We have a group of customers who look after solar farms in hot, dusty places with no water to spare. They clean by hand at night and can't keep up. They want a tracked solar panel cleaning robot that works dry and alone. Two people lift it onto a row, it cleans, and they carry it to the next. We'd build about 200 a year. They'll pay around €12,000, so it has to cost us under €6,000 to make, with no more than €10,000 of tooling in all.

It should clean at least 600 m² an hour on slopes up to 15 degrees, for 4 hours on a charge. Make it 24 V, with an average draw of 180 W, and IP65. It must stay under 70 kg and travel on a 1200 x 1000 mm pallet. Averaged over the tracks' footprint, keep the pressure on the glass below 10 kPa. Neighbouring panels can lie 5 mm lower, and clamps stand up to 15 mm above the glass. It must never drive off an edge, and it has to know which way it points even when standing still. The crew want a live picture and links by mobile network, wireless LAN and long-range radio. Give it a stop button you can hit with your palm, and leave at least 25 mm for fingers (ISO 13854) around whatever people carry it by. Whatever wears on the glass must be changeable on site with hand tools. Air gets to 45 °C, and surfaces in the sun far hotter.

We have laser cutting, a press brake, welding, CNC mills and lathes, a router and a saw. Around us are the usual suppliers for castings, mouldings, extrusions, forming, printing, gears, grinding, heat treatment, coating and circuit boards.

---

**What the slope and the glass ask**

I plan for 63 kg. On 15 degrees the weight pulls back with 63 × 9.81 × sin 15° = 160 N, or 80 N a track. Turning on the spot scrubs the tracks sideways. With friction of 0.6 and 456 mm of ground contact that takes 0.6 × 618 × 456 / 4 / 520 = 81.3 N a track. Together they ask 161.3 N, which is 10.2 N m at the sprocket's 63 mm pitch radius.

Two belts 100 mm wide spread the weight to 618 N / (2 × 100 × 456 mm²) = 6.8 kPa. Belts 60 mm wide would give 11.3 kPa and miss the limit.

**One roller, ahead of the tracks**

A brush between the tracks would be under 400 mm wide. Even at the top speed of 0.33 m/s it would cover about 475 m² an hour, and the tracks would run on dust. A second roller behind would make the machine about 1,240 mm long, too much for the pallet. So one roller goes in front, wider than the tracks. Its tufts sweep 771 mm, which at 0.25 m/s is 694 m² an hour. Six helical rows keep bristles on the glass all the time.

**Driving the tracks**

Each side has a 200 W brushless motor with a brake and a 60:1 gearhead, rated at 27 N m and 54 N m at peak. The two lie in line across a low step at the rear of the tub: 2 × 185 mm fits the 390 mm inside.

At peak the belt pulls with 54 / 0.063 = 857 N. A sprocket straight on the gearhead would hang 65 mm out and load its bearings with 56 N m. So each sprocket has its own shaft in two 6004 bearings, one on each side of it, and the gearhead gives torque only. At the 15 mm keyed end about 12 mm of round section is left, and 54 N m makes 159 MPa of shear. Annealed 303 yields at about 140, so the shaft is hardened and ground 420.

Five road wheels a side carry the belt, and central lugs guide it. The idler slides 7 mm forward to tension the belt and 28 mm back to release it.

**Lifting the head**

The head swings on two plate arms from the front wall, 28 degrees down and 4 up. A 750 N actuator works on a lever of 50 to 70 mm, so it gives at least 37 N m. The head is estimated at 9.6 kg. Even with all of that at the roller's axis, 216 mm out, it asks 20 N m. The self-locking lead screw needs no brake.

The actuator's rear end sits in a recess in the front wall. Anchored on the wall's face instead, its front eye would land in the hood's sheet.

At 25 degrees down the bristles press about 10 mm onto the glass, so they still reach a panel 5 mm lower. Left at that angle, bristles worn by more than 5 mm would miss it. So each week the crew lower the head with the keypad until the bristles just touch the glass, at 22 degrees when new, and the controller works 3 degrees below that point. At 28 degrees 10 mm of wear is taken up, and the strips are changed. A 6 mm slot at the actuator's pin lets the roller ride up some 20 mm over clamps.

**Turning the roller**

A motor on the roller's end would bring the width to about 997 mm, with no room for its lead on a 1,000 mm pallet. I put the 120 W motor behind the hood, at the right arm. A jackshaft takes its torque to the right end, and a 1:1 toothed belt takes it down to the roller.

The peak of 7 N m makes a belt pull of 440 N. The jackshaft's two bearings, 247 mm apart, carry it, and the gearbox doesn't. Two posts inside the belt's loop tie the end plate to the drive plate.

**A tub that lives in the sun**

The body is a welded tub of 3 mm 5052 sheet, which bends and welds well. The front wall is 5 mm, since it carries the head. Screws through the sides have sealing washers or are bedded in sealant, and membranes let the air breathe.

The lid is vacuum-formed ASA. An injection mould for a lid of 426 × 615 mm would swallow the tooling budget, while forming needs one simple tool. With the lid at 75 °C on a rim at 60 °C, its farthest screw must allow 2.3 mm of movement. The lid is therefore fixed at the rear mast only, and slides under shoulder screws in slots that point there and give 2.4 mm.

**Finding its way and stopping**

A compass is unreliable beside steel racking and motor cables. Two satellite antennas 540 mm apart give heading at a standstill. Four whips and a dome camera serve the links and the picture.

Four ultrasonic sensors look down 24 mm outboard of the tracks, 122 mm ahead of the ground contact and 60 mm behind it. The controller therefore holds reversing to 0.1 m/s. With 0.2 s to react, and friction of 0.4 down 15 degrees, the robot then stops in 20 + 4 = 24 mm; from 0.25 m/s it would need 50 + 25 = 75 mm. The stop button stands upright at the rear with nothing above it. It opens the contactor, which cuts the drives and lets the track brakes close.

The battery holds 25.6 V × 36 Ah = 922 Wh. A 30 Ah pack would run only 3.4 hours once worn to 80%. The 48 cells of 6 Ah, 33 mm thick and 71 mm long, lie in two blocks of four nested layers of six. They take 215 × 142 × 119 mm of the 260 × 170 × 130 mm case, which leaves room at one end for the protection board. The drives take 55 A at peak torque, through an 80 A contactor.

**Making 200 a year**

- Sheet parts are laser cut and bent, with inside radii of one thickness.
- Plates and arms are laser cut from 6061, then drilled, tapped or bored where fits matter.
- Wheels, axles and housings are turned from bar. Moulded or cast wheels would need tools of their own.
- Belt case and vent cowls are printed in nylon, so they need no tool.
- Motors, actuator, belts, brushes, bearings, battery, radios and sensors are bought.

**Leads, assembly and service**

The head's leads plug into sockets in the front wall and hang in loops long enough for the whole lift. With plugs and pins pulled and one lead clamp unscrewed, the head comes off.

The tub is welded and coated first. Then come gearmotors, inner track plates, drive shafts, wheels, belts and outer plates. The deck and battery go in from above, the head is built on its beam and pinned on, and the lid closes before the satellite antennas, the camera and their leads go on. An outer housing comes off with its track plate, which opens the way to the sprocket and motor. A worn brush strip is unscrewed and unwound with the roller in place.

**Check against the brief**

- Dry and alone: no water is used; how clean the brush leaves the glass, and driving a row unaided, are to be tested.
- Output, 600 m²/h: not shown yet. Straight runs give 694 at 0.25 m/s; turns and overlapping passes come off that and may take 13% at most, so a whole row has to be timed.
- Slope, 15 degrees: torque met, 10.2 N m against 27 before brush drag and belt losses; grip on dusty glass to be tested.
- 24 V: met, with a pack of 25.6 V nominal.
- 180 W and 4 hours: 922 / 180 = 5.1 hours when new, and 0.8 × 922 / 180 = 4.1 hours when worn to 80%. The draw is to be tested.
- IP65: to be tested.
- Mass under 70 kg: planned at 63 kg, not shown yet; the parts' weights have to be added up and the first robot weighed.
- Two people lifting it from row to row: missed as regular work. It is 31.5 kg a person on average, heavy for regular lifting. Before release the robot needs a wheeled lift that carries it between rows, raises it level with the glass and bridges the gap, so that it drives across by itself; the lift's reach and price, and a crossing that the edge sensors allow, have to be worked out. The model lacks the wheeled lift.
- Pallet: met, 1,002 × 905 mm at the longest head position.
- Pressure: met on average at 6.8 kPa; peaks under single wheels to be tested.
- Panels 5 mm lower: met up to 10 mm of wear. Nothing gauges the brush's height, so this hangs on the crew's weekly setting.
- Clamps of 15 mm: the track plates clear the glass by 28 mm; climbing to be tested.
- Edges: to be tested. Reversing leaves only 60 mm to stop in, so it is held to 0.1 m/s.
- Heading, picture and links: provided; performance to be tested.
- Stop button: met, a 40 mm mushroom head that a palm reaches from above.
- Finger room: met, 29 mm from the front carrying bar to the tub and 37 mm to the head at the end of its range, and 39 mm from the rear bar to the tub.
- Wear parts changed with hand tools: met for the brush strips. A track needs only hand tools too, but its outer plate has to come off first; doing that on site is to be tested.
- Heat: to be tested. The lid's slots have only 0.1 mm in hand, which making tolerances can use up, so they must be lengthened before release. The actuator's driver chip is estimated close to its limit if the actuator stalls, so the controller ends a move when the position pulses stop.
- Cost and tooling: not costed; parts, work and tools have to be priced against the €6,000 and €10,000 before release. Laser-cut sheet, turned wheels, printed covers and the formed lid serve them.

design.py (build123d, millimetres) builds the pieces and their assembly, and ends with product, the parts list, where each made piece names the folder of its shop programs. Its other words: bodies: what moves as one, the first standing still; joins: how the copies of a body hold; joints: a tree, each at 0 in the pose drawn; loops: pins that close a linkage; couples: gears, screws, belts and cables; rolls: how it runs on the floor; cables: drawn only; order: each copy with the way it comes from, and how far; show: about six seconds of the product at work; along: threaded on before the wire is fixed; yearly: how many are made in a year; spec: the ratings, loads, sizes and flows of such a product; drives: what moves each axis; tools: tool points with their payload. Part 1 of 4:

FILE: design.py
"""Tracked solar panel cleaning robot. It drives toward -y; its right side is -x."""

import math
from functools import cache

from build123d import *


RIGHT, LEFT = SIDES = (-1, 1)
UP = (Align.CENTER, Align.CENTER, Align.MIN)
DOWN = (Align.CENTER, Align.CENTER, Align.MAX)
CLEAR = {3: 3.4, 4: 4.5, 5: 5.5, 6: 6.6, 8: 9}  # clearance holes by thread
LEAD_IN = 0.5
EDGE_BREAK = 0.3  # of the open cut edges of sheet and plate
SLIP, CUT_PLAY = 0.03, 0.4  # clearance of a turned slip fit, and of a fit in a laser-cut hole
END_TAP, AXLE_TAP, CROSS_TAP, BRACKET_TAP, BEAM_TAP, BEAM_END_TAP, HOOD_TAP, BOSS_TAP, STUB_TAP = 15, 13, 18, 9, 17, 14, 10, 7.5, 9  # depths of blind threads

# ---- Tub. Sizes named _X are distances from the middle plane.
TUB_X, TUB_Y, TUB_BOTTOM, TUB_TOP = 198, 276, 80, 290
WALL, FRONT_WALL, THIN = 3, 5, 2
STEP_TOP, STEP_BACK = 195, 336  # the low rear step holds the gearmotors
FLOOR, INSIDE_X = TUB_BOTTOM + WALL, TUB_X - WALL
RIM_WIDTH, RIM_REAR, RIM_TOP = 28, 36, TUB_TOP + WALL
BAR = 20  # square bar of the cross members and tension bars
CROSS_Y = (-235, 0, 210)
CROSS_Z = TUB_BOTTOM - BAR / 2
GRIPS, GRIP_D, GRIP_EAR = [(-314, CROSS_Z), (385, 130)], 20, 16  # a carrying bar before and behind the tub; the head and the tub stay over 25 from the front one (ISO 13854, finger)
KEYPAD, KEYPAD_SIZE = (102, 242), (115, 46, 3)
RATING_PLATE, RATING_PLATE_SIZE = (-6, KEYPAD[1]), (80, 44, 0.5)
COWLS, COWL_SIZE, COWL_SCREWS = [(-220, 268), (250, 268)], (36, 12, 9), 26
CLIPS, CLIP_EYE = [(-260, 254), (-234, 235), (-74, 237), (233, 237)], 13
FRONT_SOCKETS = [(-150, 256), (-65, 245), (160, 256), (-108, 256)]  # M12: Hall sensors, actuator, camera, brush motor
LEAD_CLAMPS, CLAMP_EYE, CLAMP_TAB = [(side * 176, 254) for side in SIDES], (11, 3), 1.6
FRONT_AERIAL, REAR_AERIAL, AERIAL_THREAD = (75, 245), (54, 260), 12.7  # TNC bulkhead jacks, 1/2-28
TNC, M12 = 11.1, 12  # the plugs' coupling threads: 7/16-28 and M12 x 1
AERIAL_PLUG, SOCKET_PLUG, PLUG_SEAT, ANGLE_PLUG = 30, 43, 4, (28, 24)  # lengths; from a socket's flange to its plug; an angled plug's outlet
REAR_ROW = 226  # height of the fittings in the rear wall
STOP, STOP_BOX, STOP_GLAND, STOP_SCREWS, STOP_HEAD = (0, 377, 187), (68, 68, 53), (19, 30), 44, 30  # the mushroom stands upright behind all else, clear for a palm
REAR_GLANDS = [(-104, REAR_ROW), (104, REAR_ROW), (STOP[0], STOP[2] + STOP_GLAND[1])]
SIDE_GLANDS, GLAND_WAY, GROMMET_HOLE = [(-195, 176), (205, 176)], 26, 18  # the edge sensors' leads cross the track units here; a plug passes the grommet's hole
PANEL_FITTINGS = [(x, REAR_ROW) for x in (-54, 54)]  # isolator, charging socket
GLAND_THREAD, PANEL_THREAD, PANEL_HOLE = 16, 22, 22.3  # M16 x 1.5 glands; IEC 60947-5-1 panel holes
PANEL_DEPTH, PANEL_THREAD_LENGTH = 40, 12  # of a panel fitting's shank
ISOLATOR_BLOCK, ISOLATOR_TERMINAL, ISOLATOR_PITCH = (56, 30), (16, 6), 30  # the 100 A contacts behind the knob: width and depth; diameter and height of the four shrouded terminals
GLAND_BORE, GLAND_LENGTH = 9, 25
WALL_SEAL = (6.2, 11, 1)  # bonded washers under the M6 screws that pass the side walls
FLAT_SEAL, FLAT_SEAL_FITTED = 1.5, 1.2  # rubber washers under glands and panel fittings
SENSOR_Y, SENSOR_Z, SENSOR_OUT, SENSOR_THREAD = (-322, 316), 125, 32, 18  # M18 x 1 edge sensors on the outer plates, outboard of the tracks and beyond both ends of their footprint
SENSOR_WIDTH, SENSOR_LEG, SENSOR_SCREWS, SENSOR_BODY = 32, 36, (16, 24), 24

# ---- Lid, masts and antennas
LID_UNDER, LID_RIM, LID_DRAFT = 300, 280, 3
LID_WALL, LID_ROOF = 4, 3.6  # forming thins the roof most
LID_TOP = LID_UNDER + LID_ROOF
LID_PLAN = [(122, -316, 80), (194, -299, 26), (213, -281, 26), (213, 281, 26), (194, 299, 26)]  # x, y, radius
LID_SLOPE, LID_BLEND = (14, 10), 8  # width and height of the bevel, and the radius at its edges
LID_NOTCH = (77, -283)  # width, back edge
LID_SCREWS = [(side * 180, y) for side in SIDES for y in (-257, 0, 257)] + [(0, -257)]
LID_SLOT, LID_GROWTH = 5.5, 0.004  # the lid is fixed at the rear mast and slides in slots that point there: 4 in 1000 each way, for a lid at 75 C on a rim at 60
LID_SHOULDER, LID_THREAD = (5, 6), 6  # the screws seat on the standoffs by their shoulders, and don't clamp the plastic
LID_WASHER = (5.1, 18, LID_SHOULDER[1] - LID_ROOF)  # covers its slot at both ends of the travel; 2 of EPDM under 0.8 of steel, squeezed by a fifth
SEAL_WASHER, TIP_ROOM = (4.1, 9, 1), 9  # the tips of the camera mast's front screws move with the lid in holes of the rim
GASKET_INSET, GASKET_WIDTH, GASKET = 4, 10, 10  # squeezed to 7 by the standoffs
GASKET_FRAMES = [(2 * (TUB_X - GASKET_INSET - k), 2 * (TUB_Y - GASKET_INSET - k), GASKET_WIDTH + 3 - k) for k in (0, GASKET_WIDTH)]  # outline and window
PANEL, PANEL_EDGE = 5, 2
PANEL_PLAN = [(45, -172, 120), (152, -122, 35), (152, 260, 15)]
MAST, MAST_WALL, MAST_CORNER, MAST_LENGTH = 30, 2, 3, 60
GUSSET = (11, 20)  # the flare at the rear mast's foot
FOOT, FOOT_THICK, FOOT_SCREWS, FOOT_HOLE = 54, 4, 40, 12
STUD_FLANGE, STUD_THREAD, STUD_PITCH, STUD_LENGTH = 48, 15.875, 25.4 / 11, 15  # 5/8-11 UNC survey thread
STUD_RELIEF, STUD_SPIGOT = 4, 4
MAST_HEIGHT = 2 * FOOT_THICK + MAST_LENGTH
NOSE_WIDTH, NOSE_LENGTH, NOSE_TOP, NOSE_DEPTH = 72, 66, 278, 18
FRONT_MAST, REAR_MAST, DOME_MAST = (0, -312, NOSE_TOP), (0, 228, LID_TOP + PANEL), (142, -237, LID_TOP)
ANTENNA = 115
ANTENNA_JACK, CAMERA_SOCKET, CAMERA_TURN = (36, 13), (35, 12), 50  # radius and height of each unit's connector
WHIP_X, WHIP_Y, WHIP_D, WHIP_LENGTH, SMA, SMA_HOLE = (-123, -83, 83, 123), 307, 11, 103, 6.35, 6.5
RAIL_TOP, RAIL_LENGTH, RAIL_DEPTH, RAIL_LEG = 277, 72, 44, 24  # a rail for each pair of whips
RAIL_X = sum(WHIP_X[2:]) / 2

# ---- Track units
PLATE = 5
INNER_X, OUTER_X = TUB_X + PLATE, 297  # the faces between which the wheels run
SPAN = OUTER_X - INNER_X
TRACK_X, TRACK_WIDTH, CARCASS, RIB, TRACK_PITCHES = 260, 100, 6, 4, 73
LUG_D, LUG_WIDTH, LUG_IN = 12, 20, 1.5  # drive lugs
WHEEL_WIDTH, GROOVE_WIDTH, GROOVE_DEPTH = 60, 24, 9
ROAD_BORE, IDLER_BORE, ROAD_HUB, IDLER_HUB = 22, 30, 34, 44
WHEEL_RIM, WHEEL_DISH, SEAT_PLAY = 4, 13, 0.1  # both faces are dished; the outer seat is deeper, so that clamping doesn't preload the bearings
WHEEL_X = TRACK_X - WHEEL_WIDTH / 2
WHEEL_R, ROAD_R, TEETH = 60, 32, 18
SPROCKET, IDLER = (282, 143), (-288, 143)
ROAD_Z = ROAD_R + CARCASS + RIB
ROADS = [(256 - 114 * k, ROAD_Z) for k in range(5)]
PLATE_R, PLATE_BOTTOM = WHEEL_R - 4, 52
SPACERS, SPACER_D = [(154, 175), (-22, 175), (162, 133), (59, 133), (-34, 133), (-99, 133), (211, 133)], 16
CARRIERS, CARRIER_HUB, CARRIER_LAND, CARRIER_PLAY = SPACERS[:2], 24, 12, (0.3, 0.5)  # rollers on the upper spacers keep the top run off the plate; play in the bore and at each end
CARRIER_R = SPROCKET[1] + WHEEL_R - CARRIERS[0][1]
HANGER_SCREWS = [(-24, 29), (-48, 40), (-34, 18)]  # from the road axle
TENSION_TRAVEL = (-7, 28)  # drawn right back, the idler gives 49 of slack; the lugs need 47 to pass over all the wheels
AXLE_END, FORK_WEB, FORK_WIDTH, FORK_HEIGHT = 12, 64, 70, 32
TENSION_BAR, YOKE, SPANNER_SLOT = (IDLER[0] + 130, IDLER[1]), 10, (56, 10)
SLEEVE_PLAY = 0.1
AXLE_SHORT, COLLAR = 0.3, 4  # an axle ends short, so that its screws clamp sleeves and inner rings; shoulders and sleeves are so much wider than the bore
GEARHEAD, GEARHEAD_PCD, GEARHEAD_PILOT, GEARMOTOR_LENGTH = 90, 100, 45, 185
MOTOR_PLUG = (90, 51)  # from the middle plane and ahead of the axis
SHAFT_X, SHAFT_END, SHAFT_SEAT, SEAL_LAND = 160, 15, 20, 25
KEY_DEPTHS = {3: (1.8, 1.4), 4: (2.5, 1.8), 5: (3, 2.3), 6: (3.5, 2.8)}  # DIN 6885 by width: in the shaft, in the hub
MOTOR_KEY, SPROCKET_KEY = (5, 28), (6, 18)  # DIN 6885 A: width, length
HOUSING_SPIGOT, HOUSING_FLANGE, HOUSING_LENGTH = 52, 12, 30  # inner bearing housing
HOUSING_NOSE, REGISTER, PILOT_LENGTH = 2.8, 2, 4.5  # it reaches through the tub and takes the gearhead's pilot, H7/h7
CLIP_ROOM, SHAFT_LAND = 6, 4  # before the inner bearing: in the housing and on the shaft, for a retaining ring and the land behind it
CUP_D, CUP_LENGTH, CUP_SPIGOT, CUP_SCREWS = 94, 20, 20, 56  # outer bearing housing
CUP_NOSE, CUP_SEAT, CUP_POCKET = (50, 4), 15, (16, 20)  # the bearing floats in a seat deeper than itself; the pocket clears the shaft's end screw
SHAFT_WASHER, SHAFT_TAP = (8.4, 24, 2), 18  # an M8 end screw clamps outer bearing, spacer and sprocket against the shaft's shoulder
DRUM_WEB, DRUM_PCD, DRUM_BORE = 6, 64, SEAL_LAND + 0.2  # the drums pass over shoulder and spacer, and so stay out of the clamp
BEARINGS = {6000: (10, 26, 8, 15.1), 6001: (12, 28, 8, 17.1), 6202: (15, 35, 11, 21.4), 6004: (20, 42, 12, 27), 6900: (10, 22, 6, 13.8), 6902: (15, 28, 7, 19.2)}  # bore, outside, width, inner ring
CIRCLIPS = {12: (11.5, 1.1, 1, 1.8, 3.3), 20: (19, 1.3, 1.2, 2.6, 4), 42: (44.5, 1.85, 1.75, 4.1, 5.9)}  # DIN 471 and 472 by seat: the groove's diameter and width; the ring's thickness, band and lugs
PRESS, IDLER_PRESS = 0.02, 0.025  # by which an aluminium seat is smaller than its bearing (N7); the wheels' seats stay tight to over 70 C
LOOSE_SEAT = -0.02  # H7, for the bearing of each shaft that floats
SEAL = (25, 37, 7)  # DIN 3760

# ---- Lift
PIVOT_OUT = 18
RECESS, RECESS_Z, RECESS_DEPTH, RECESS_CORNER = (48, 96), 224, 32, 7  # the actuator's rear end sits in a recess of the front wall, and swings clear of its sill at full stroke
RECESS_Y = RECESS_DEPTH - TUB_Y
PIVOT, ANCHOR = (-TUB_Y - PIVOT_OUT, 175), (RECESS_Y - PIVOT_OUT, 248)  # the head's hinge and the actuator's
LIFT_RANGE, WORKING = (-28, 4), -25  # at work the bristles are pressed 10 onto the glass, and so reach a module that lies lower; the last 3 degrees take up 10 of wear
BRACKET_WIDTH, BRACKET_HEIGHT, BRACKET_R, BRACKET_SLOT, BRACKET_BASE, BRACKET_SCREWS = 34, 44, 14, 12.8, 4, (23, 26)
PIVOT_PIN, BUSH_SEAT, ROD_PIN, FORK_ACROSS, FLOAT, PIN_PLAY = 12, 14, 8, 22, 6, 0.2
ARM, ARM_X = 10, 132
ROD_EYE = (-414, 226)
LUG_HOLLOW = (-392, 216, -9)  # clears the throat of the rod's fork over the whole float
ACTUATOR_LENGTH = math.dist(ANCHOR, ROD_EYE)
ACTUATOR_CLOSED, STROKE, ROD_D, ROD_FORK = 146, 40, 18, 27  # between the pins
ACTUATOR_TUBE = ACTUATOR_CLOSED - ROD_FORK - 1

# ---- Brush head
HEAD_X, END_PLATE, HOOD_X = 425, 8, 435
HOOD_LINE = [(-541, 159), (-571, 244), (-497, 266), (-405, 196), (-405, 134)]  # outside; the lip ends short of the first point
HOOD_LIP, HOOD_SCREWS, HOOD_CUT = 12, (14, 63), 44
HOOD_BACK, HOOD_BOTTOM = HOOD_LINE[-1]
PLATE_TAIL = [(-383, 153, 3), (-391, 80, 5), (-522, 136, 8)]
PLATE_HOLES = [(-434, 196), (-531, 233), (-508, 216), (-485, 200), (-462, 148), (-452, 129), (-560, 233)]
BEAM_THICK, BEAM_HEIGHT = 15, 40
BEAM_BACK = HOOD_BACK - THIN
BEAM_Y, BEAM_Z = BEAM_BACK - BEAM_THICK / 2, HOOD_BOTTOM + BEAM_HEIGHT / 2
BEAM_ROWS = (BEAM_Z - 12, BEAM_Z + 12)
EAR_X, EAR_R, TAIL = 389, 25, 26
DRIVE_PLATE_X, BEAM_STATIONS = -EAR_X - ARM / 2, (-ARM_X - ARM / 2, 0, ARM_X + ARM / 2, EAR_X + ARM / 2)
JACKSHAFT, BELT_CENTRES, BELT_SLOPE = (-408, 236), 127.5, 37
BAR_D, COLLAR_D, COLLAR_FLOOR = 14, 26, 3
MOTOR_PCD, MOTOR_PILOT, MOTOR_SHAFT = 35, 25, 10
MOTOR_SLEEVE, MOTOR_SOCKET, JACKSHAFT_X = 17, 24, ARM_X - 22  # the gearbox's hollow output takes the jackshaft's end
MOTOR_BOSS, MOTOR_BOSS_NOSE = (44, 9), (26, 20)  # diameter and end of flange and nose: the jackshaft's inner bearing, on the motor arm
MOTOR_BOSS_SPIGOT, MOTOR_BOSS_SEAT, DUST_GAP = 4, 8, 0.6  # the bearing floats 1 short of the seat's floor
CAP_D, CAP_BORE, CAP_PCD = 48, 24, 38  # shuts the jackshaft's outer bearing into the drive plate
OUTPUT_KEY, JACKSHAFT_KEY, ROLLER_KEY = (3, 18), (4, 16), (5, 16)
PULLEY_X, PULLEY_WIDTH, PULLEY_TEETH, PULLEY_R, BELT_WIDTH, BELT_TEETH = 401, 19, 20, 15.35, 15, 71  # HTD 5M
PULLEY_SEAT, FELT = 17, (19.4, 34, 4)  # a felt ring grips the drive stub, and wipes the drive plate where the stub enters the belt case
TIES, TIE_D, TIE_LENGTH = [(-449, 213), (-477, 179)], 10, HEAD_X - EAR_X - ARM  # posts inside the belt's loop take its pull from the end plate to the drive plate
CASE_RIM, CASE_PANEL, CASE_HUB = 4, 0.6, (16, 1)  # the belt case's face is sunk inside a rim, with a hub over the jackshaft
SETTING_HOLE = 6.6  # for M5: the right end plate is drawn forward to tension the belt, then screwed tight
END_FLOAT = 0.8  # each way, of the roller in its left bearing
BOSS_D, BOSS_LENGTH, BOSS_PILOT, BOSS_PCD, BOSS_BEARING, BOSS_BORE = 46, 17, 25, 37, 7, 21
BRUSH_R, BRUSH_ROWS, BRUSH_TWIST, TUFTS, TUFT_PITCH = 80, 6, 660, 32, 24
CORE_D, CORE_WALL, CORE_LENGTH, CORE_START, CORE_SCREWS = 40, 3, 800, -383, 9
STRIP_R, STRIP_SEAT, STRIP_SCREWS = 26.5, 26, 5  # screws between the tufts, besides one at each end
CORE_BORE, PLUG, PLUG_PRESS, STUB_FLANGE = 35, 36, 0.06, 3  # the stubs are pressed into the bored ends of the core

# ---- Inside the tub
DECK, DECK_X, DECK_Y, DECK_SCREW_X = 5, 165, (-250, -14), 150
DECK_TOP = FLOOR + DECK
UNIT_FLANGE, UNIT_EAR = 4, 11
UNITS = {  # length, width, height; places as x, y, angle
    "Motor driver": ((118, 76, 34), [(-100, -60, 0), (100, -60, 0), (-100, -145, 0)]),
    "Contactor": ((70, 44, 55), [(0, -60, 90)]),
    "Logic fuse holder": ((66, 24, 26), [(0, -140, 90)]),
    "Computer": ((110, 56, 30), [(-85, -217, 0)]),
    "Receiver": ((90, 40, 22), [(80, -227, 0)]),
}
BOARD, BOARD_SIZE, BOARD_CORNER, BOARD_LIFT = (94, -152), (130, 90, 1.6), 3, 10
BOARD_HOLES = [(x, y) for x in (-60, 0, 60) for y in (-40, 40)]
BOARD_PLUGS = {
    "supply": (-46, 35), "stop": (-31, 35), "coil": (-17, 35), "bus": (15, 35), "rear right": (30, 35), "rear left": (45, 35),
    "computer": (-44, -35), "receiver": (-27, -35), "keypad": (-12.5, -35), "front right": (13, -35), "front left": (26, -35), "actuator": (43, -35),
}
BATTERY, BATTERY_Y = (260, 170, 130), 105
TERMINALS, TERMINAL = [(x, -60) for x in (-110, 0, 110)], 12  # plus, charging plus, minus; their height
FUSE_HOLDER = (20, 34, 24)  # on each plus terminal
STRAP_X, STRAP_WIDTH, PAD, PAD_FITTED, TRAY_LIP, TRAY_END = 70, 30, 6, 4, 25, 12
BATTERY_Z, PAD_FRAME = FLOOR + THIN, (STRAP_WIDTH - 2, BATTERY[1] - 20, 3)


# ---- Plane geometry
def polar(centre, radius, angle):
    return (centre[0] + radius * math.cos(math.radians(angle)), centre[1] + radius * math.sin(math.radians(angle)))


def heading(a, b):
    return math.degrees(math.atan2(b[1] - a[1], b[0] - a[0]))


def circle_of(centre, pcd, count, start=0):
    return [polar(centre, pcd / 2, start + 360 * k / count) for k in range(count)]


def corners_of(centre, width, height):
    return [(centre[0] + i * width / 2, centre[1] + j * height / 2) for i in SIDES for j in SIDES]


def shifted(line, left):
    """A line of straights, moved to its left."""
    ways = [heading(a, b) for a, b in zip(line, line[1:])]
    turns = [(after - before + 180) % 360 - 180 for before, after in zip([ways[0], *ways], [*ways, ways[-1]])]
    return [polar(p, left / math.cos(math.radians(turn / 2)), way + turn / 2 + 90) for p, way, turn in zip(line, [ways[0], *ways], turns)]


def rounded(corners):
    """A face through corners (x, y) or (x, y, radius)."""
    with BuildSketch() as face:
        Polygon(*[c[:2] for c in corners], align=None)
        for c in corners:
            if len(c) > 2 and c[2]:
                fillet(face.vertices().sort_by_distance((c[0], c[1], 0))[0], c[2])
    return face.sketch


def both_sides(half):
    return half + [(-x, y, r) for x, y, r in reversed(half)]


def loop_round(wheels, grow=0):
    """The line that a string takes, anticlockwise, round wheels (x, y, radius); a negative radius is a hollow."""
    wheels = [(x, y, r + grow) for x, y, r in wheels]
    straights = []
    for a, b in zip(wheels, wheels[1:] + wheels[:1]):
        way = heading(a, b) - math.degrees(math.asin((b[2] - a[2]) / math.dist(a[:2], b[:2])))
        straights.append((polar(a, a[2], way - 90), polar(b, b[2], way - 90)))
    edges = []
    for (start, end), (onward, _) in zip(straights, straights[1:] + straights[:1]):
        edges.append(Edge.make_line(start, end))
        if math.dist(end, onward) > 1e-6:
            edges.append(Edge.make_tangent_arc(end, Vector(end) - Vector(start), onward))
    return edges


def wrapped(wheels, grow=0):
    return Face(Wire(loop_round(wheels, grow)))


def stations(wheels, grow, count):
    """Even steps along a belt's pitch line; y points into the loop."""
    edges = loop_round(wheels, grow)
    pitch, passed, places = sum(e.length for e in edges) / count, 0, []
    for edge in edges:
        while len(places) < count and len(places) * pitch <= passed + edge.length:
            share = (len(places) * pitch - passed) / edge.length
            places.append(Location(edge @ share, heading((0, 0), tuple(edge % share))))
        passed += edge.length
    return places


def bent(line, thickness):
    """The section of a sheet that is bent along a middle line, with an inside radius of one thickness."""
    turns = [0, *[(heading(b, c) - heading(a, b) + 180) % 360 - 180 for a, b, c in zip(line, line[1:], line[2:])], 0]
    face = lambda hand: [(*p, turn and thickness * (1 if turn * hand > 0 else 2)) for p, turn in zip(shifted(line, hand * thickness / 2), turns)]
    return rounded(face(-1) + face(1)[::-1])


def half_section(outside, inside=(), start=0, edge=LEAD_IN):
    """Half the section of a turned piece. Steps are (diameter, z at which it ends); a bore of 0 is solid. Outer corners are chamfered."""
    def chain(steps):
        ends = [start] + [z for _, z in steps]
        return [(d / 2, z) for (d, _), *span in zip(steps, ends, ends[1:]) for z in span]
    points = chain(outside) + chain(inside or [(0, outside[-1][1])])[::-1]
    while twice := [k for k in range(len(points)) if math.dist(points[k - 1], points[k]) < 1e-6 or points[k - 1][0] == points[k][0] == points[(k + 1) % len(points)][0]]:
        del points[twice[0]]
    broken = []
    for a, b, c in zip(points[-1:] + points[:-1], points, points[1:] + points[:1]):
        proud = (heading(b, c) - heading(a, b)) % 360 < 180
        if edge and proud and b[0] and min(math.dist(a, b), math.dist(b, c)) > 2 * edge:
            broken += [polar(b, edge, heading(b, a)), polar(b, edge, heading(b, c))]
        else:
            broken.append(b)
    return Plane.XZ * rounded(broken)


def facing(at, way, x_dir=None):
    """A place whose z points along way."""
    return Plane(origin=at, z_dir=way, x_dir=x_dir or ((0, 1, 0) if way[0] else (1, 0, 0))).location


def drill(places, diameter, depth):
    """Holes that go down from each place."""
    with Locations(*places):
        Cylinder(diameter / 2, depth, align=DOWN, mode=Mode.SUBTRACT)


def circles(points, diameter, mode=Mode.ADD):
    with Locations(*points):
        Circle(diameter / 2, mode=mode)


def pierce(points, diameter):
    """Round holes in a sketch."""
    circles(points, diameter, Mode.SUBTRACT)


BRUSH = polar(JACKSHAFT, BELT_CENTRES, 180 + BELT_SLOPE)
TRACK_WHEELS = [(*SPROCKET, WHEEL_R), (*IDLER, WHEEL_R), (*ROADS[-1], ROAD_R), (*ROADS[0], ROAD_R)]
GEARHEAD_SCREWS = circle_of(SPROCKET, GEARHEAD_PCD, 4, 45)
HANGER_HOLES = [(y + dy, z + dz) for y, z in ROADS for dy, dz in HANGER_SCREWS]
BRACKETS, ANCHOR_BRACKET = [(side * (ARM_X + ARM / 2), PIVOT[1]) for side in SIDES], (0, ANCHOR[1])
BRACKET_HOLES, ANCHOR_HOLES = [p for at in BRACKETS for p in corners_of(at, *BRACKET_SCREWS)], corners_of(ANCHOR_BRACKET, *BRACKET_SCREWS)
SENSOR_HOLES = [(y + k * SENSOR_SCREWS[0] / 2, SENSOR_Z + SENSOR_SCREWS[1]) for y in SENSOR_Y for k in SIDES]
STOP_HOLES = corners_of((0, 0), STOP_SCREWS, STOP_SCREWS)
COWL_HOLES = [(y + k * COWL_SCREWS / 2, z) for y, z in COWLS for k in SIDES]
REAR_MAST_HOLES, DOME_MAST_HOLES = (corners_of(mast, FOOT_SCREWS, FOOT_SCREWS) for mast in (REAR_MAST, DOME_MAST))
LID_MAST_HOLES = REAR_MAST_HOLES + DOME_MAST_HOLES
REAR_MAST_NUTS, REAR_LID_SCREWS = REAR_MAST_HOLES[::2], REAR_MAST_HOLES[1::2]  # the mast's rear screws hold the lid's rear edge down too
LID_POSTS = LID_SCREWS + REAR_LID_SCREWS
LID_ANCHOR = (REAR_MAST[0], REAR_LID_SCREWS[0][1])
BOARD_POSTS = [(BOARD[0] + x, BOARD[1] + y) for x, y in BOARD_HOLES]
DECK_HOLES = [(side * DECK_SCREW_X, y) for y in CROSS_Y[:2] for side in SIDES]
TRAY_HOLES = [(side * STRAP_X, y) for y in CROSS_Y[1:] for side in SIDES]
UNIT_HOLES = [polar((x, y), size[0] / 2 - 5, angle + turn) for size, places in UNITS.values() for x, y, angle in places for turn in (0, 180)]
END_HOLES = [(BEAM_Y, z) for z in BEAM_ROWS]
BOSS_HOLES = circle_of(BRUSH, BOSS_PCD, 3)
MOTOR_HOLES = circle_of(JACKSHAFT, MOTOR_PCD, 4, 45)
CAP_HOLES = circle_of(JACKSHAFT, CAP_PCD, 3, 90)
HOOD_SLOPE = heading(*HOOD_LINE[1:3])
HOOD_HOLES = [polar(HOOD_LINE[1], far, HOOD_SLOPE) for far in HOOD_SCREWS]
HOOD_NORMAL = polar((0, 0), 1, HOOD_SLOPE + 90)

# Middle lines of the bent pieces
TUB_BEND = [(-TUB_X + WALL / 2, TUB_TOP), (-TUB_X + WALL / 2, FLOOR - WALL / 2), (TUB_X - WALL / 2, FLOOR - WALL / 2), (TUB_X - WALL / 2, TUB_TOP)]
REAR_BEND = shifted([(TUB_Y, TUB_TOP), (TUB_Y, STEP_TOP), (STEP_BACK, STEP_TOP), (STEP_BACK, FLOOR)], -WALL / 2)
NOSE_BEND = shifted([(-NOSE_WIDTH / 2, -NOSE_DEPTH), (-NOSE_WIDTH / 2, 0), (NOSE_WIDTH / 2, 0), (NOSE_WIDTH / 2, -NOSE_DEPTH)], -WALL / 2)
RAIL_BEND = shifted([(0, -RAIL_LEG), (0, 0), (RAIL_DEPTH, 0)], -WALL / 2)
SENSOR_BEND = shifted([(0, SENSOR_LEG), (0, 0), (SENSOR_OUT + SENSOR_WIDTH / 2, 0)], WALL / 2)
STOP_BEND = shifted([(0, -30), (0, 0), (STOP[1] - STEP_BACK + STOP_BOX[1] / 2, 0)], -WALL / 2)
FORK_BEND = shifted([(-FORK_WIDTH / 2, -4), (-FORK_WIDTH / 2, FORK_WEB + WALL), (FORK_WIDTH / 2, FORK_WEB + WALL), (FORK_WIDTH / 2, -4)], -WALL / 2)
HOOD_BEND = shifted([polar(HOOD_LINE[1], HOOD_LIP, heading(HOOD_LINE[1], HOOD_LINE[0])), *HOOD_LINE[1:]], -THIN / 2)
TRAY_X, STRAP_Y = BATTERY[0] / 2 + THIN + THIN / 2, BATTERY[1] / 2 + THIN / 2 + 0.5
TRAY_HALF = (CROSS_Y[2] - CROSS_Y[1]) / 2 + TRAY_END
TRAY_BEND = [(-TRAY_X, TRAY_LIP), (-TRAY_X, THIN / 2), (TRAY_X, THIN / 2), (TRAY_X, TRAY_LIP)]
STRAP_TOP = BATTERY[2] + PAD_FITTED + THIN / 2
STRAP_BEND = [(-TRAY_HALF, THIN / 2), (-STRAP_Y, THIN / 2), (-STRAP_Y, STRAP_TOP), (STRAP_Y, STRAP_TOP), (STRAP_Y, THIN / 2), (TRAY_HALF, THIN / 2)]


# ---- Body
@cache
def make_tub():
    """Floor and side walls. The end walls and the rim are TIG welded in."""
    with BuildPart() as tub:
        extrude(Plane.XZ * bent(TUB_BEND, WALL), STEP_BACK, both=True)
        side = rounded([(-TUB_Y, TUB_BOTTOM - 1), (STEP_BACK, TUB_BOTTOM - 1), (STEP_BACK, STEP_TOP, 2 * WALL), (TUB_Y, STEP_TOP, WALL), (TUB_Y, TUB_TOP + 1), (-TUB_Y, TUB_TOP + 1)])
        extrude(Plane.YZ * side, TUB_X + 1, both=True, mode=Mode.INTERSECT)
        with BuildSketch(Plane.YZ):
            circles([SPROCKET], HOUSING_SPIGOT)
            circles(SIDE_GLANDS, GLAND_THREAD + CUT_PLAY)
            circles(GEARHEAD_SCREWS + SPACERS + [TENSION_BAR], CLEAR[6])
            circles(CLIPS, CLEAR[4])
            circles(COWL_HOLES, CLEAR[3])
            circles(COWLS, 6)  # breather holes
        extrude(amount=TUB_X, both=True, mode=Mode.SUBTRACT)
        with BuildSketch(Plane.YZ):
            with Locations(KEYPAD):
                SlotOverall(22, 8)  # for the keypad's lead
        extrude(amount=-TUB_X, mode=Mode.SUBTRACT)
        drill([(x, y, FLOOR) for x, y in DECK_HOLES + TRAY_HOLES], CLEAR[6], WALL)
    return tub.part


@cache
def make_front_wall():
    with BuildPart() as wall:
        with BuildSketch():
            add(rounded([(-INSIDE_X, FLOOR, WALL), (INSIDE_X, FLOOR, WALL), (INSIDE_X, TUB_TOP), (-INSIDE_X, TUB_TOP)]))
            pierce(FRONT_SOCKETS, GLAND_THREAD)
            pierce([FRONT_AERIAL], AERIAL_THREAD + CUT_PLAY)
            pierce(LEAD_CLAMPS, 4)
            pierce(BRACKET_HOLES, CLEAR[5])
            with Locations((0, RECESS_Z)):
                RectangleRounded(*RECESS, RECESS_CORNER, mode=Mode.SUBTRACT)
        extrude(amount=FRONT_WALL)
    return wall.part


@cache
def make_actuator_recess():
    """Welded behind the front wall's window; z = 0 is its back"""
    with BuildPart() as recess:
        with BuildSketch():
            RectangleRounded(*[size + 2 * FRONT_WALL for size in RECESS], RECESS_CORNER + FRONT_WALL)
        extrude(amount=RECESS_DEPTH)
        with BuildSketch(Plane.XY.offset(FRONT_WALL)):
            RectangleRounded(*RECESS, RECESS_CORNER)
        extrude(amount=RECESS_DEPTH, mode=Mode.SUBTRACT)
        drill([(x, z - RECESS_Z, FRONT_WALL) for x, z in ANCHOR_HOLES], CLEAR[5], FRONT_WALL)
    return recess.part


@cache
def make_rear_wall():
    with BuildPart() as wall:
        extrude(Plane.YZ * bent(REAR_BEND, WALL), INSIDE_X, both=True)
        fillet(wall.edges().filter_by(Axis.Y).group_by(Axis.Z)[0], WALL)
        with BuildSketch(Plane.XZ):
            circles(REAR_GLANDS, GLAND_THREAD + CUT_PLAY)
            circles(PANEL_FITTINGS, PANEL_HOLE)
            circles([REAR_AERIAL], AERIAL_THREAD + CUT_PLAY)
        extrude(amount=-STEP_BACK, mode=Mode.SUBTRACT)
    return wall.part


@cache
def make_rim():
    """The land of the lid's gasket"""
    with BuildPart() as rim:
        with BuildSketch():
            RectangleRounded(2 * TUB_X, 2 * TUB_Y, 2)
            with Locations((0, (RIM_WIDTH - RIM_REAR) / 2)):
                RectangleRounded(2 * (TUB_X - RIM_WIDTH), 2 * TUB_Y - RIM_WIDTH - RIM_REAR, 12, mode=Mode.SUBTRACT)
            pierce(LID_POSTS, STANDOFFS[4])
            pierce(DOME_MAST_HOLES[::2], TIP_ROOM)
        extrude(amount=WALL)
    return rim.part


@cache
def make_mast_bracket():
    with BuildPart() as bracket:
        extrude(Plane.XZ * bent(NOSE_BEND, WALL), NOSE_LENGTH, dir=(0, -1, 0))
        centre = (0, FRONT_MAST[1] + TUB_Y)
        drill([(x, y, 0) for x, y in corners_of(centre, FOOT_SCREWS, FOOT_SCREWS)], CLEAR[4], WALL)
        drill([(*centre, 0)], FOOT_HOLE, WALL)  # drain
    return bracket.part


@cache
def make_whip_rail():
    with BuildPart() as rail:
        extrude(Plane.YZ * bent(RAIL_BEND, WALL), RAIL_LENGTH / 2, both=True)
        fillet(rail.edges().filter_by(Axis.Z).group_by(Axis.Y)[-1], 8)
        drill([(x - RAIL_X, WHIP_Y - TUB_Y, 0) for x in WHIP_X[2:]], SMA_HOLE, WALL)
    return rail.part


@cache
def make_stop_bracket():
    """Welded to the rear step"""
    with BuildPart() as bracket:
        extrude(Plane.YZ * bent(STOP_BEND, WALL), STOP_BOX[0] / 2, both=True)
        fillet(bracket.edges().filter_by(Axis.Z).group_by(Axis.Y)[-1], 8)
        drill([(x, y + STOP[1] - STEP_BACK, 0) for x, y in STOP_HOLES], CLEAR[4], WALL)
    return bracket.part


@cache
def make_sensor_bracket():
    """Screwed to an outer track plate"""
    with BuildPart() as bracket:
        extrude(Plane.YZ * bent(SENSOR_BEND, WALL), SENSOR_WIDTH / 2, both=True)
        fillet(bracket.edges().filter_by(Axis.Z).group_by(Axis.Y)[-1], 12)
        drill([(0, SENSOR_OUT, WALL)], SENSOR_THREAD + CUT_PLAY, WALL)
        drill([facing((k * SENSOR_SCREWS[0] / 2, WALL, SENSOR_SCREWS[1]), (0, 1, 0)) for k in SIDES], CLEAR[4], WALL)
    return bracket.part


@cache
def make_carrying_bar():
    with BuildPart() as bar:
        Cylinder(GRIP_D / 2, 2 * TUB_X)
        drill([facing((0, 0, side * TUB_X), (0, 0, side)) for side in SIDES], 6, CROSS_TAP)
    return bar.part


@cache
def make_vent_cowl():
    """Keeps rain off a breather hole; it opens downward."""
    length, height, depth = COWL_SIZE
    with BuildPart() as cowl:
        Box(length, height, depth, align=UP)
        chamfer(cowl.edges().filter_by(Axis.Y).group_by(Axis.Z)[-1], 2)
        with Locations((0, -2, 0)):
            Box(16, height, depth - 2, align=UP, mode=Mode.SUBTRACT)
        drill([facing((k * COWL_SCREWS / 2, 0, 0), (0, 0, -1)) for k in SIDES], 2.3, depth - 1.5)
    return cowl.part


@cache
def make_lid_form(inset=0, below=0):
    """The lid's outside, or with an inset of one wall its inside, as a solid; z = 0 is the rim."""
    slope, roof = math.atan2(*LID_SLOPE[::-1]), min(inset, LID_ROOF)
    with BuildPart() as form:
        with BuildSketch(Plane.XY.offset(-below)):
            add(rounded(both_sides(LID_PLAN)))
            if inward := inset - below * math.tan(math.radians(LID_DRAFT)):
                offset(amount=-inward)
        extrude(amount=LID_TOP - LID_RIM + below - roof, taper=LID_DRAFT)
        drop = LID_SLOPE[1] - roof + inset * math.tan(math.radians(45) - slope / 2)
        top = form.faces().sort_by(Axis.Z)[-1]
        chamfer(top.edges(), drop / math.tan(slope), drop, reference=top)
        level = form.edges().filter_by(lambda e: e.bounding_box().size.Z < 0.01 and e.center().Z > 1)
        fillet(level, LID_BLEND - inset)
    return form.part


def lid_slots():
    """Each is as long as the lid grows and shrinks between it and the rear mast."""
    return [Location(p, heading(LID_ANCHOR, p)) * SlotCenterToCenter(round(2 * LID_GROWTH * math.dist(LID_ANCHOR, p), 1), LID_SLOT, mode=Mode.PRIVATE) for p in LID_SCREWS]


@cache
def make_lid():
    with BuildPart() as lid:
        add(make_lid_form())
        add(make_lid_form(LID_WALL, 2), mode=Mode.SUBTRACT)
        with BuildSketch():
            add(lid_slots())
            circles(LID_MAST_HOLES, CLEAR[4])
            with Locations((0, LID_NOTCH[1])):
                RectangleRounded(LID_NOTCH[0], 60, 5, align=(Align.CENTER, Align.MAX))
        extrude(amount=LID_TOP - LID_RIM, mode=Mode.SUBTRACT)
    return lid.part


@cache
def make_lid_gasket():
    with BuildPart() as gasket:
        with BuildSketch():
            RectangleRounded(*GASKET_FRAMES[0])
            RectangleRounded(*GASKET_FRAMES[1], mode=Mode.SUBTRACT)
        extrude(amount=GASKET)
    return gasket.part


@cache
def make_top_panel():
    with BuildPart() as panel:
        extrude(rounded(both_sides(PANEL_PLAN)), PANEL)
        fillet(panel.faces().sort_by(Axis.Z)[-1].edges(), PANEL_EDGE)
        drill([(x, y, PANEL) for x, y in REAR_MAST_HOLES], CLEAR[4], PANEL)
    return panel.part


@cache
def make_mast_tube():
    with BuildPart() as tube:
        with BuildSketch():
            RectangleRounded(MAST, MAST, MAST_CORNER)
            RectangleRounded(MAST - 2 * MAST_WALL, MAST - 2 * MAST_WALL, MAST_CORNER - MAST_WALL, mode=Mode.SUBTRACT)
        extrude(amount=MAST_LENGTH)
    return tube.part


@cache
def make_mast_gusset():
    foot, height = GUSSET
    with BuildPart() as gusset:
        with BuildSketch():
            with BuildLine():
                Polyline((2, height), (0, height), (0, 0), (foot, 0), (foot, 2))
                RadiusArc((foot, 2), (2, height), 30)
            make_face()
        extrude(amount=WALL)
    return gusset.part


@cache
def make_mast_foot():
    with BuildPart() as foot:
        with BuildSketch():
            RectangleRounded(FOOT, FOOT, 5)
            pierce(corners_of((0, 0), FOOT_SCREWS, FOOT_SCREWS), CLEAR[4])
            pierce([(0, 0)], FOOT_HOLE)  # vents the tube while it is welded
        extrude(amount=FOOT_THICK)
    return foot.part


@cache
def make_mast_stud():
    """Caps the mast, with the 5/8-11 UNC stud of a survey antenna."""
    top = FOOT_THICK + STUD_LENGTH
    with BuildPart() as stud:
        revolve(half_section([(MAST - 2 * MAST_WALL - 0.4, 0), (STUD_FLANGE, FOOT_THICK), (12.8, FOOT_THICK + STUD_RELIEF), (STUD_THREAD, top)], start=-STUD_SPIGOT), Axis.Z)
    return stud.part


@cache
def make_cross_member():
    """All three are drilled alike"""
    with BuildPart() as member:
        Box(2 * TUB_X, BAR, BAR)
        drill([facing((side * TUB_X, 0, 0), (side, 0, 0)) for side in SIDES], 6, CROSS_TAP)
        drill([(side * x, 0, BAR / 2) for side in SIDES for x in (STRAP_X, DECK_SCREW_X)], 6, BAR)
    return member.part


@cache
def make_deck():
    """Carries the electronics and spreads their heat into the floor"""
    front, back = DECK_Y
    ear = [(DECK_X, CROSS_Y[1] + 12, 5), (2 * DECK_SCREW_X - DECK_X + 2, CROSS_Y[1] + 12, 5), (2 * DECK_SCREW_X - DECK_X + 2, back, 3)]
    with BuildPart() as deck:
        with BuildSketch():
            add(rounded(both_sides([(DECK_X, front, 5), *ear])))
            pierce(DECK_HOLES, CLEAR[6])
            pierce(UNIT_HOLES, 4)
            pierce(BOARD_POSTS, STANDOFFS[3])
        extrude(amount=DECK)
    return deck.part


@cache
def make_battery_tray():
    with BuildPart() as tray:
        extrude(Plane.XZ * bent(TRAY_BEND, THIN), TRAY_HALF, both=True)
        drill([(x, y - BATTERY_Y, THIN) for x, y in TRAY_HOLES], CLEAR[6], THIN)
    return tray.part


@cache
def make_battery_strap():
    with BuildPart() as strap:
        extrude(Plane.YZ * bent(STRAP_BEND, THIN), STRAP_WIDTH / 2, both=True)
        drill([(0, y - BATTERY_Y, THIN) for y in CROSS_Y[1:]], CLEAR[6], THIN)
    return strap.part


@cache
def make_battery_pad():
    with BuildPart() as pad:
        with BuildSketch():
            RectangleRounded(*PAD_FRAME)
        extrude(amount=PAD)
    return pad.part


@cache
def make_controller_board():
    with BuildPart() as board:
        with BuildSketch():
            RectangleRounded(*BOARD_SIZE[:2], BOARD_CORNER)
            pierce(BOARD_HOLES, 3.2)
        extrude(amount=BOARD_SIZE[2])
    return board.part


# ---- Track units. Plates are sketched in (y, z); turned pieces point outward along their z.
def idler_slot():
    forward, back = TENSION_TRAVEL
    with Locations((IDLER[0] + (forward + back) / 2, IDLER[1])):
        SlotCenterToCenter(back - forward, AXLE_END + CUT_PLAY, mode=Mode.SUBTRACT)


@cache
def make_inner_plate():
    with BuildPart() as plate:
        with BuildSketch():
            add(wrapped([(*SPROCKET, PLATE_R), (*IDLER, PLATE_R), (*ROADS[-1], 14), (*ROADS[0], 14)]))
            add([wrapped([(*wheel, PLATE_R - 10), (*grip, GRIP_EAR)]) for wheel, grip in zip((IDLER, SPROCKET), GRIPS)])
            pierce([SPROCKET], HOUSING_SPIGOT)
            pierce(SIDE_GLANDS, GLAND_WAY)
            pierce(GEARHEAD_SCREWS + SPACERS + ROADS + GRIPS + [TENSION_BAR] + [(y, CROSS_Z) for y in CROSS_Y], CLEAR[6])
            idler_slot()
            with Locations((-115, 88), (105, 88)):
                SlotOverall(160, 44, mode=Mode.SUBTRACT)  # lightening windows
        extrude(amount=PLATE)
    return plate.part


@cache
def make_outer_plate():
    low = PLATE_BOTTOM + 20
    with BuildPart() as plate:
        with BuildSketch():
            add(wrapped([(*SPROCKET, PLATE_R), (*IDLER, PLATE_R), (ROADS[-1][0] - 36, low, 20), (ROADS[0][0] + 10, low, 20)]))
            pierce([SPROCKET], CUP_SPIGOT)
            pierce(corners_of(SPROCKET, CUP_SCREWS, CUP_SCREWS), CLEAR[5])
            pierce(SPACERS + [TENSION_BAR], CLEAR[6])
            pierce(HANGER_HOLES, 5)
            pierce(SENSOR_HOLES, 4)
            pierce(SIDE_GLANDS, GROMMET_HOLE)
            idler_slot()
            with Locations(*[(TENSION_BAR[0] + k * (BAR / 2 + 4), TENSION_BAR[1]) for k in SIDES]):
                SlotOverall(*SPANNER_SLOT, rotation=90, mode=Mode.SUBTRACT)  # a spanner reaches both tension nuts
            with Locations((200, 110)):
                SlotOverall(84, 17, rotation=-12, mode=Mode.SUBTRACT)  # lets grit out
            with Locations((138, 163)):
                SlotOverall(30, 7, rotation=90, mode=Mode.SUBTRACT)
            with Locations((SPROCKET[0], 175)):
                RectangleRounded(34, 24, 3, mode=Mode.SUBTRACT)
        extrude(amount=PLATE)
    return plate.part


@cache
def make_axle_hanger():
    with BuildPart() as hanger:
        with BuildSketch():
            add(wrapped([(0, 0, 11), *[(*screw, 9) for screw in HANGER_SCREWS]]))
            pierce([(0, 0)], CLEAR[6])
            pierce(HANGER_SCREWS, CLEAR[5])
        extrude(amount=PLATE)
    return hanger.part


@cache
def make_plate_spacer():
    with BuildPart() as spacer:
        revolve(half_section([(SPACER_D, SPAN)]), Axis.Z)
        drill([facing((0, 0, 0), (0, 0, -1)), Pos(0, 0, SPAN)], 6, END_TAP)
    return spacer.part


def bearing_seat(number, press=PRESS):
    """Diameter and depth."""
    _, outside, width, _ = BEARINGS[number]
    return outside - press, width


def grooved_wheel(radius, hub, bearing, through, press=PRESS):
    """The section of a wheel that straddles the track's lugs, with a bearing seat in the floor of each dished face."""
    seat, width = bearing_seat(bearing, press)
    land, dish, floor = (WHEEL_WIDTH - GROOVE_WIDTH) / 2, 2 * (radius - WHEEL_RIM), WHEEL_WIDTH - WHEEL_DISH
    inside = [(dish, WHEEL_DISH), (seat, WHEEL_DISH + width), (through, floor - width - SEAT_PLAY), (seat, floor), (dish, WHEEL_WIDTH)]
    return half_section([(2 * radius, land), (hub, WHEEL_WIDTH - land), (2 * radius, WHEEL_WIDTH)], inside)


@cache
def make_road_wheel():
    with BuildPart() as wheel:
        revolve(grooved_wheel(ROAD_R, ROAD_HUB, 6000, ROAD_BORE), Axis.Z)
    return wheel.part


IDLER_HOLES, IDLER_HOLE = circle_of((0, 0), 78, 6), 20  # lightening


@cache
def make_idler():
    with BuildPart() as wheel:
        revolve(grooved_wheel(WHEEL_R, IDLER_HUB, 6202, IDLER_BORE, IDLER_PRESS), Axis.Z)
        drill([(x, y, WHEEL_WIDTH) for x, y in IDLER_HOLES], IDLER_HOLE, WHEEL_WIDTH)
    return wheel.part


CARRIER_X = INNER_X + CARRIER_PLAY[1]
CARRIER_GROOVE = [TRACK_X - CARRIER_X + side * GROOVE_WIDTH / 2 for side in SIDES]


@cache
def make_carrier_roller():
    """Turns on a plate spacer under 4 N of belt"""
    (near, far), length = CARRIER_GROOVE, SPAN - 2 * CARRIER_PLAY[1]
    steps = [(CARRIER_HUB, near - CARRIER_LAND), (2 * CARRIER_R, near), (2 * (CARRIER_R - GROOVE_DEPTH), far), (2 * CARRIER_R, far + CARRIER_LAND), (CARRIER_HUB, length)]
    with BuildPart() as roller:
        revolve(half_section(steps, [(SPACER_D + CARRIER_PLAY[0], length)]), Axis.Z)
    return roller.part


WHEEL_START, WHEEL_END = WHEEL_X - INNER_X + WHEEL_DISH, WHEEL_X - INNER_X + WHEEL_WIDTH - WHEEL_DISH  # from the inner plate to the outer faces of a wheel's bearings


@cache
def make_road_axle():
    bore, _, width, _ = BEARINGS[6000]
    end = SPAN + PLATE - AXLE_SHORT
    with BuildPart() as axle:
        revolve(half_section([(bore - SLIP, WHEEL_START + width), (bore + COLLAR, WHEEL_END - width), (bore - SLIP, end)], start=AXLE_SHORT), Axis.Z)
        drill([facing((0, 0, AXLE_SHORT), (0, 0, -1)), Pos(0, 0, end)], 6, AXLE_TAP)
    return axle.part


@cache
def make_idler_axle():
    """Its ends slide in the plates' slots."""
    bore, _, width, _ = BEARINGS[6202]
    end = SPAN + PLATE - 0.5
    steps = [(AXLE_END, AXLE_SHORT), (bore - SLIP, WHEEL_START + width), (bore + COLLAR, WHEEL_END - width), (bore - SLIP, SPAN - AXLE_SHORT), (AXLE_END, end)]
    with BuildPart() as axle:
        revolve(half_section(steps, start=0.5 - PLATE, edge=0.3), Axis.Z)
        drill([Pos(0, 0, end)], 6, AXLE_TAP)
    return axle.part


def sleeve(number, length):
    """Lies between a bearing's inner ring and a plate, and clamps the ring against the axle's shoulder"""
    bore = BEARINGS[number][0]
    with BuildPart() as part:
        revolve(half_section([(bore + COLLAR, length)], [(bore + SLEEVE_PLAY, length)], edge=0.2), Axis.Z)
    return part.part


@cache
def make_long_road_sleeve():
    return sleeve(6000, WHEEL_START)


@cache
def make_short_road_sleeve():
    return sleeve(6000, SPAN + PLATE - WHEEL_END)


@cache
def make_long_idler_sleeve():
    return sleeve(6202, WHEEL_START - AXLE_SHORT)


@cache
def make_short_idler_sleeve():
    return sleeve(6202, SPAN - WHEEL_END)

@cache
def make_tension_fork():
    """Pushes the idler's axle forward on both sides of the wheel"""
    with BuildPart() as fork:
        extrude(bent(FORK_BEND, WALL), FORK_HEIGHT / 2, both=True)
        with BuildSketch(Plane.YZ):
            with Locations((-5, 0)):
                SlotCenterToCenter(10, BEARINGS[6202][0] + COLLAR + 0.1)
        extrude(amount=FORK_WIDTH, both=True, mode=Mode.SUBTRACT)
        drill([facing((0, FORK_WEB + WALL, 0), (0, 1, 0))], CLEAR[8], WALL)
    return fork.part


@cache
def make_tension_yoke():
    """Backs the fork's web: the belt pulls the idler with 1700 N when the motor stalls"""
    with BuildPart() as yoke:
        with BuildSketch():
            RectangleRounded(FORK_WIDTH, FORK_HEIGHT, 3)
            pierce([(0, 0)], CLEAR[8])
        extrude(amount=YOKE)
    return yoke.part


@cache
def make_tension_bar():
    with BuildPart() as bar:
        Box(BAR, BAR, SPAN, align=UP)
        drill([facing((0, 0, 0), (0, 0, -1)), Pos(0, 0, SPAN)], 6, END_TAP)
        drill([facing((BAR / 2, 0, TRACK_X - INNER_X), (1, 0, 0))], CLEAR[8], BAR)
    return bar.part


DRUM_HOLES = circle_of((0, 0), DRUM_PCD, 6)


@cache
def make_sprocket():
    with BuildPart() as sprocket:
        with BuildSketch() as face:
            Circle(WHEEL_R)
            pierce(circle_of((0, 0), 2 * (WHEEL_R - LUG_IN), TEETH, 90), LUG_D + 1)
            fillet([v for v in face.vertices() if abs(v.Y) > 0.01], 1.5)
            pierce([(0, 0)], SHAFT_SEAT)
            pierce(DRUM_HOLES, 5)
        extrude(amount=LUG_WIDTH)
        cut_keyway(SPROCKET_KEY, SHAFT_SEAT)
    return sprocket.part


@cache
def make_sprocket_drum():
    """Carries the track on each side of the lugs"""
    width = (WHEEL_WIDTH - LUG_WIDTH) / 2
    with BuildPart() as drum:
        revolve(half_section([(2 * WHEEL_R - 20, 1.5), (2 * WHEEL_R, width)], [(DRUM_BORE, DRUM_WEB), (2 * WHEEL_R - 16, width)]), Axis.Z)
        drill([(x, y, DRUM_WEB) for x, y in DRUM_HOLES[1::2]], CLEAR[5], DRUM_WEB)
    return drum.part


CUP_X, DRIVE_BEARING_X, SPROCKET_X = OUTER_X - CUP_LENGTH, TUB_X + REGISTER + CLIP_ROOM, TRACK_X - LUG_WIDTH / 2
SHAFT_WASHER_X = CUP_X + BEARINGS[6004][2]
SHAFT_STEPS = [(d, x - SHAFT_X) for d, x in (
    (SHAFT_END - 0.02, DRIVE_BEARING_X - SHAFT_LAND), (SHAFT_SEAT + 0.01, DRIVE_BEARING_X + BEARINGS[6004][2]), (SEAL_LAND, SPROCKET_X), (SHAFT_SEAT - 0.02, SHAFT_WASHER_X - AXLE_SHORT),
)]


def groove_span(seat, face, way):
    """Where a retaining ring's groove starts and ends, beside a bearing's face."""
    return sorted((face, face + way * CIRCLIPS[seat][1]))


def cut_groove(seat, span):
    groove, (start, end) = CIRCLIPS[seat][0], span
    with Locations((0, 0, start)):
        add(make_ring(*sorted((groove, 3 * seat - 2 * groove)), end - start), mode=Mode.SUBTRACT)


SHAFT_GROOVE, HOUSING_GROOVE = groove_span(SHAFT_SEAT, DRIVE_BEARING_X - SHAFT_X, -1), groove_span(BEARINGS[6004][1], DRIVE_BEARING_X - TUB_X, -1)


def keyseat(key, diameter, middle):
    """A key with the height of its seat's floor and its place along the shaft."""
    return key, diameter / 2 - KEY_DEPTHS[key[0]][0], middle


def cut_keyseats(seats):
    for (width, length), floor, middle in seats:
        with Locations((floor, 0, middle)):
            add(make_key(width, length), mode=Mode.SUBTRACT)


def keyway_to(key, bore):
    return bore / 2 + KEY_DEPTHS[key[0]][1]


def cut_keyway(key, bore):
    Box(keyway_to(key, bore), key[0], 200, align=(Align.MIN, Align.CENTER, Align.CENTER), mode=Mode.SUBTRACT)


KEYSEATS = [keyseat(MOTOR_KEY, SHAFT_END, 18), keyseat(SPROCKET_KEY, SHAFT_SEAT, TRACK_X - SHAFT_X)]


@cache
def make_drive_shaft(stock=0):
    """Hardened and ground: the inner bearing's seat to k6, that of sprocket and outer bearing to g6, so that they slide on. Stock is left on each diameter for grinding."""
    with BuildPart() as shaft:
        revolve(half_section([(d + stock, z) for d, z in SHAFT_STEPS]), Axis.Z)
        cut_groove(SHAFT_SEAT, SHAFT_GROOVE)
        cut_keyseats(KEYSEATS)
        drill([Pos(0, 0, SHAFT_STEPS[-1][1])], 8, SHAFT_TAP)
    return shaft.part


@cache
def make_shaft_spacer():
    length = CUP_X - SPROCKET_X - LUG_WIDTH
    with BuildPart() as spacer:
        revolve(half_section([(SEAL_LAND, length)], [(SHAFT_SEAT + 0.1, length)]), Axis.Z)
    return spacer.part


@cache
def make_inner_housing():
    """Holds the gearhead's pilot, the inner bearing and the lip seal on one axis. The bearing locates the shaft, between a shoulder and a retaining ring"""
    seat, width = bearing_seat(6004)
    bores = [(GEARHEAD_PILOT, REGISTER), (seat, REGISTER + CLIP_ROOM + width), (35, HOUSING_LENGTH - SEAL[2]), (SEAL[1], HOUSING_LENGTH)]
    with BuildPart() as housing:
        revolve(half_section([(HOUSING_SPIGOT - CUT_PLAY, PLATE), (2 * PLATE_R, PLATE + HOUSING_FLANGE), (HOUSING_SPIGOT, HOUSING_LENGTH)], bores, start=-HOUSING_NOSE), Axis.Z)
        cut_groove(BEARINGS[6004][1], HOUSING_GROOVE)
        drill([(x, y, PLATE + HOUSING_FLANGE) for x, y in circle_of((0, 0), GEARHEAD_PCD, 4, 45)], CLEAR[6], HOUSING_FLANGE)
    return housing.part


@cache
def make_outer_housing():
    seat, end = bearing_seat(6004, LOOSE_SEAT)[0], CUP_LENGTH + PLATE
    with BuildPart() as housing:
        revolve(half_section([CUP_NOSE, (CUP_D, CUP_LENGTH), (CUP_SPIGOT - CUT_PLAY, end)], [(seat, CUP_SEAT), CUP_POCKET, (0, end)]), Axis.Z)
        drill([(x, y, CUP_LENGTH) for x, y in corners_of((0, 0), CUP_SCREWS, CUP_SCREWS)], 5, CUP_LENGTH)
    return housing.part


# ---- Lift and brush head
BRACKET_OUTLINE = [(-BRACKET_HEIGHT / 2 + 1, 1, 1), (BRACKET_HEIGHT / 2 - 1, 1, 1), (BRACKET_HEIGHT / 2 - 4, 6, 4), (0, PIVOT_OUT, BRACKET_R), (4 - BRACKET_HEIGHT / 2, 6, 4)]


@cache
def make_pivot_bracket():
    """A clevis for each arm and for the actuator; z points away from the front wall."""
    with BuildPart() as bracket:
        extrude(Plane.YZ * wrapped(BRACKET_OUTLINE), BRACKET_WIDTH / 2, both=True)
        with Locations((0, 0, BRACKET_BASE)):
            Box(BRACKET_SLOT, BRACKET_HEIGHT, 2 * PIVOT_OUT, align=UP, mode=Mode.SUBTRACT)
        drill([facing((BRACKET_WIDTH / 2, 0, PIVOT_OUT), (1, 0, 0))], PIVOT_PIN, BRACKET_WIDTH)
        drill([facing((x, y, 0), (0, 0, -1)) for x, y in corners_of((0, 0), *BRACKET_SCREWS)], 5, BRACKET_TAP)
    return bracket.part


def clevis_pin(diameter, grip, groove):
    """The section of a headed pin with a groove for a DIN 6799 clip; z = 0 is under the head."""
    clip = E_CLIPS[groove][1] + 0.05
    return half_section([(diameter + 4, 0), (diameter - 0.04, grip + PIN_PLAY), (groove, grip + PIN_PLAY + clip), (diameter - 0.04, grip + 4)], start=-2.5, edge=0.3)


@cache
def make_pivot_pin():
    with BuildPart() as pin:
        revolve(clevis_pin(PIVOT_PIN, BRACKET_WIDTH, 9), Axis.Z)
    return pin.part


@cache
def make_rod_pin():
    with BuildPart() as pin:
        revolve(clevis_pin(ROD_PIN, FORK_ACROSS, 6), Axis.Z)
    return pin.part


SHOULDER = (HOOD_BACK, HOOD_LINE[3][1] + 2)  # where a plate leaves the hood's back


def tap_for_beam():
    drill([facing((HOOD_BACK, z, ARM / 2), (-1, 0, 0)) for z in BEAM_ROWS], 5, BEAM_TAP)


def arm_outline():
    with BuildSketch() as face:
        add(wrapped([(HOOD_BACK, HOOD_BOTTOM, 0), (HOOD_BACK + TAIL - 6, HOOD_BOTTOM + 10, 10), (*PIVOT, BRACKET_R - 1), (-320, 221, 10), (*JACKSHAFT, EAR_R - 2), (*SHOULDER, 0)]))
        pierce([PIVOT], BUSH_SEAT)
        pierce([(-352, 196)], 34)
    return face.sketch


@cache
def make_motor_arm():
    with BuildPart() as arm:
        extrude(arm_outline(), ARM)
        drill([(*JACKSHAFT, ARM)], MOTOR_PILOT, ARM)
        drill([(y, z, ARM) for y, z in MOTOR_HOLES], CLEAR[4], ARM)
        tap_for_beam()
    return arm.part


@cache
def make_stay_arm():
    with BuildPart() as arm:
        extrude(arm_outline(), ARM)
        drill([(*JACKSHAFT, ARM)], CLEAR[6], ARM)
        tap_for_beam()
    return arm.part


FLOAT_END = polar(ROD_EYE, FLOAT, heading(ANCHOR, ROD_EYE))


@cache
def make_lift_lug():
    """The head hangs on the rear end of the slot, and can ride up over a module's frame"""
    with BuildPart() as lug:
        with BuildSketch():
            add(wrapped([(HOOD_BACK, HOOD_BOTTOM, 0), (HOOD_BACK + TAIL - 6, HOOD_BOTTOM + 6, 6), (HOOD_BACK + TAIL - 20, 184, 20), LUG_HOLLOW, (*ROD_EYE, 12), (*FLOAT_END, 12), (*SHOULDER, 0)]))
            add(wrapped([(*ROD_EYE, ROD_PIN / 2), (*FLOAT_END, ROD_PIN / 2)]), mode=Mode.SUBTRACT)
        extrude(amount=ARM)
        tap_for_beam()
    return lug.part


@cache
def make_stay_ear():
    toe = polar(SHOULDER, 62, heading(HOOD_LINE[3], HOOD_LINE[2]))
    with BuildPart() as ear:
        extrude(wrapped([(HOOD_BACK, HOOD_BOTTOM, 0), (HOOD_BACK + TAIL - 6, HOOD_BOTTOM + 6, 6), (*JACKSHAFT, EAR_R), (toe[0], toe[1] + 2, 2), (*SHOULDER, 0)]), ARM)
        drill([(*JACKSHAFT, ARM)], CLEAR[6], ARM)
        tap_for_beam()
    return ear.part


SHAFT_WAY, DRIVE_PLATE_BACK = 22, JACKSHAFT[0] + EAR_R
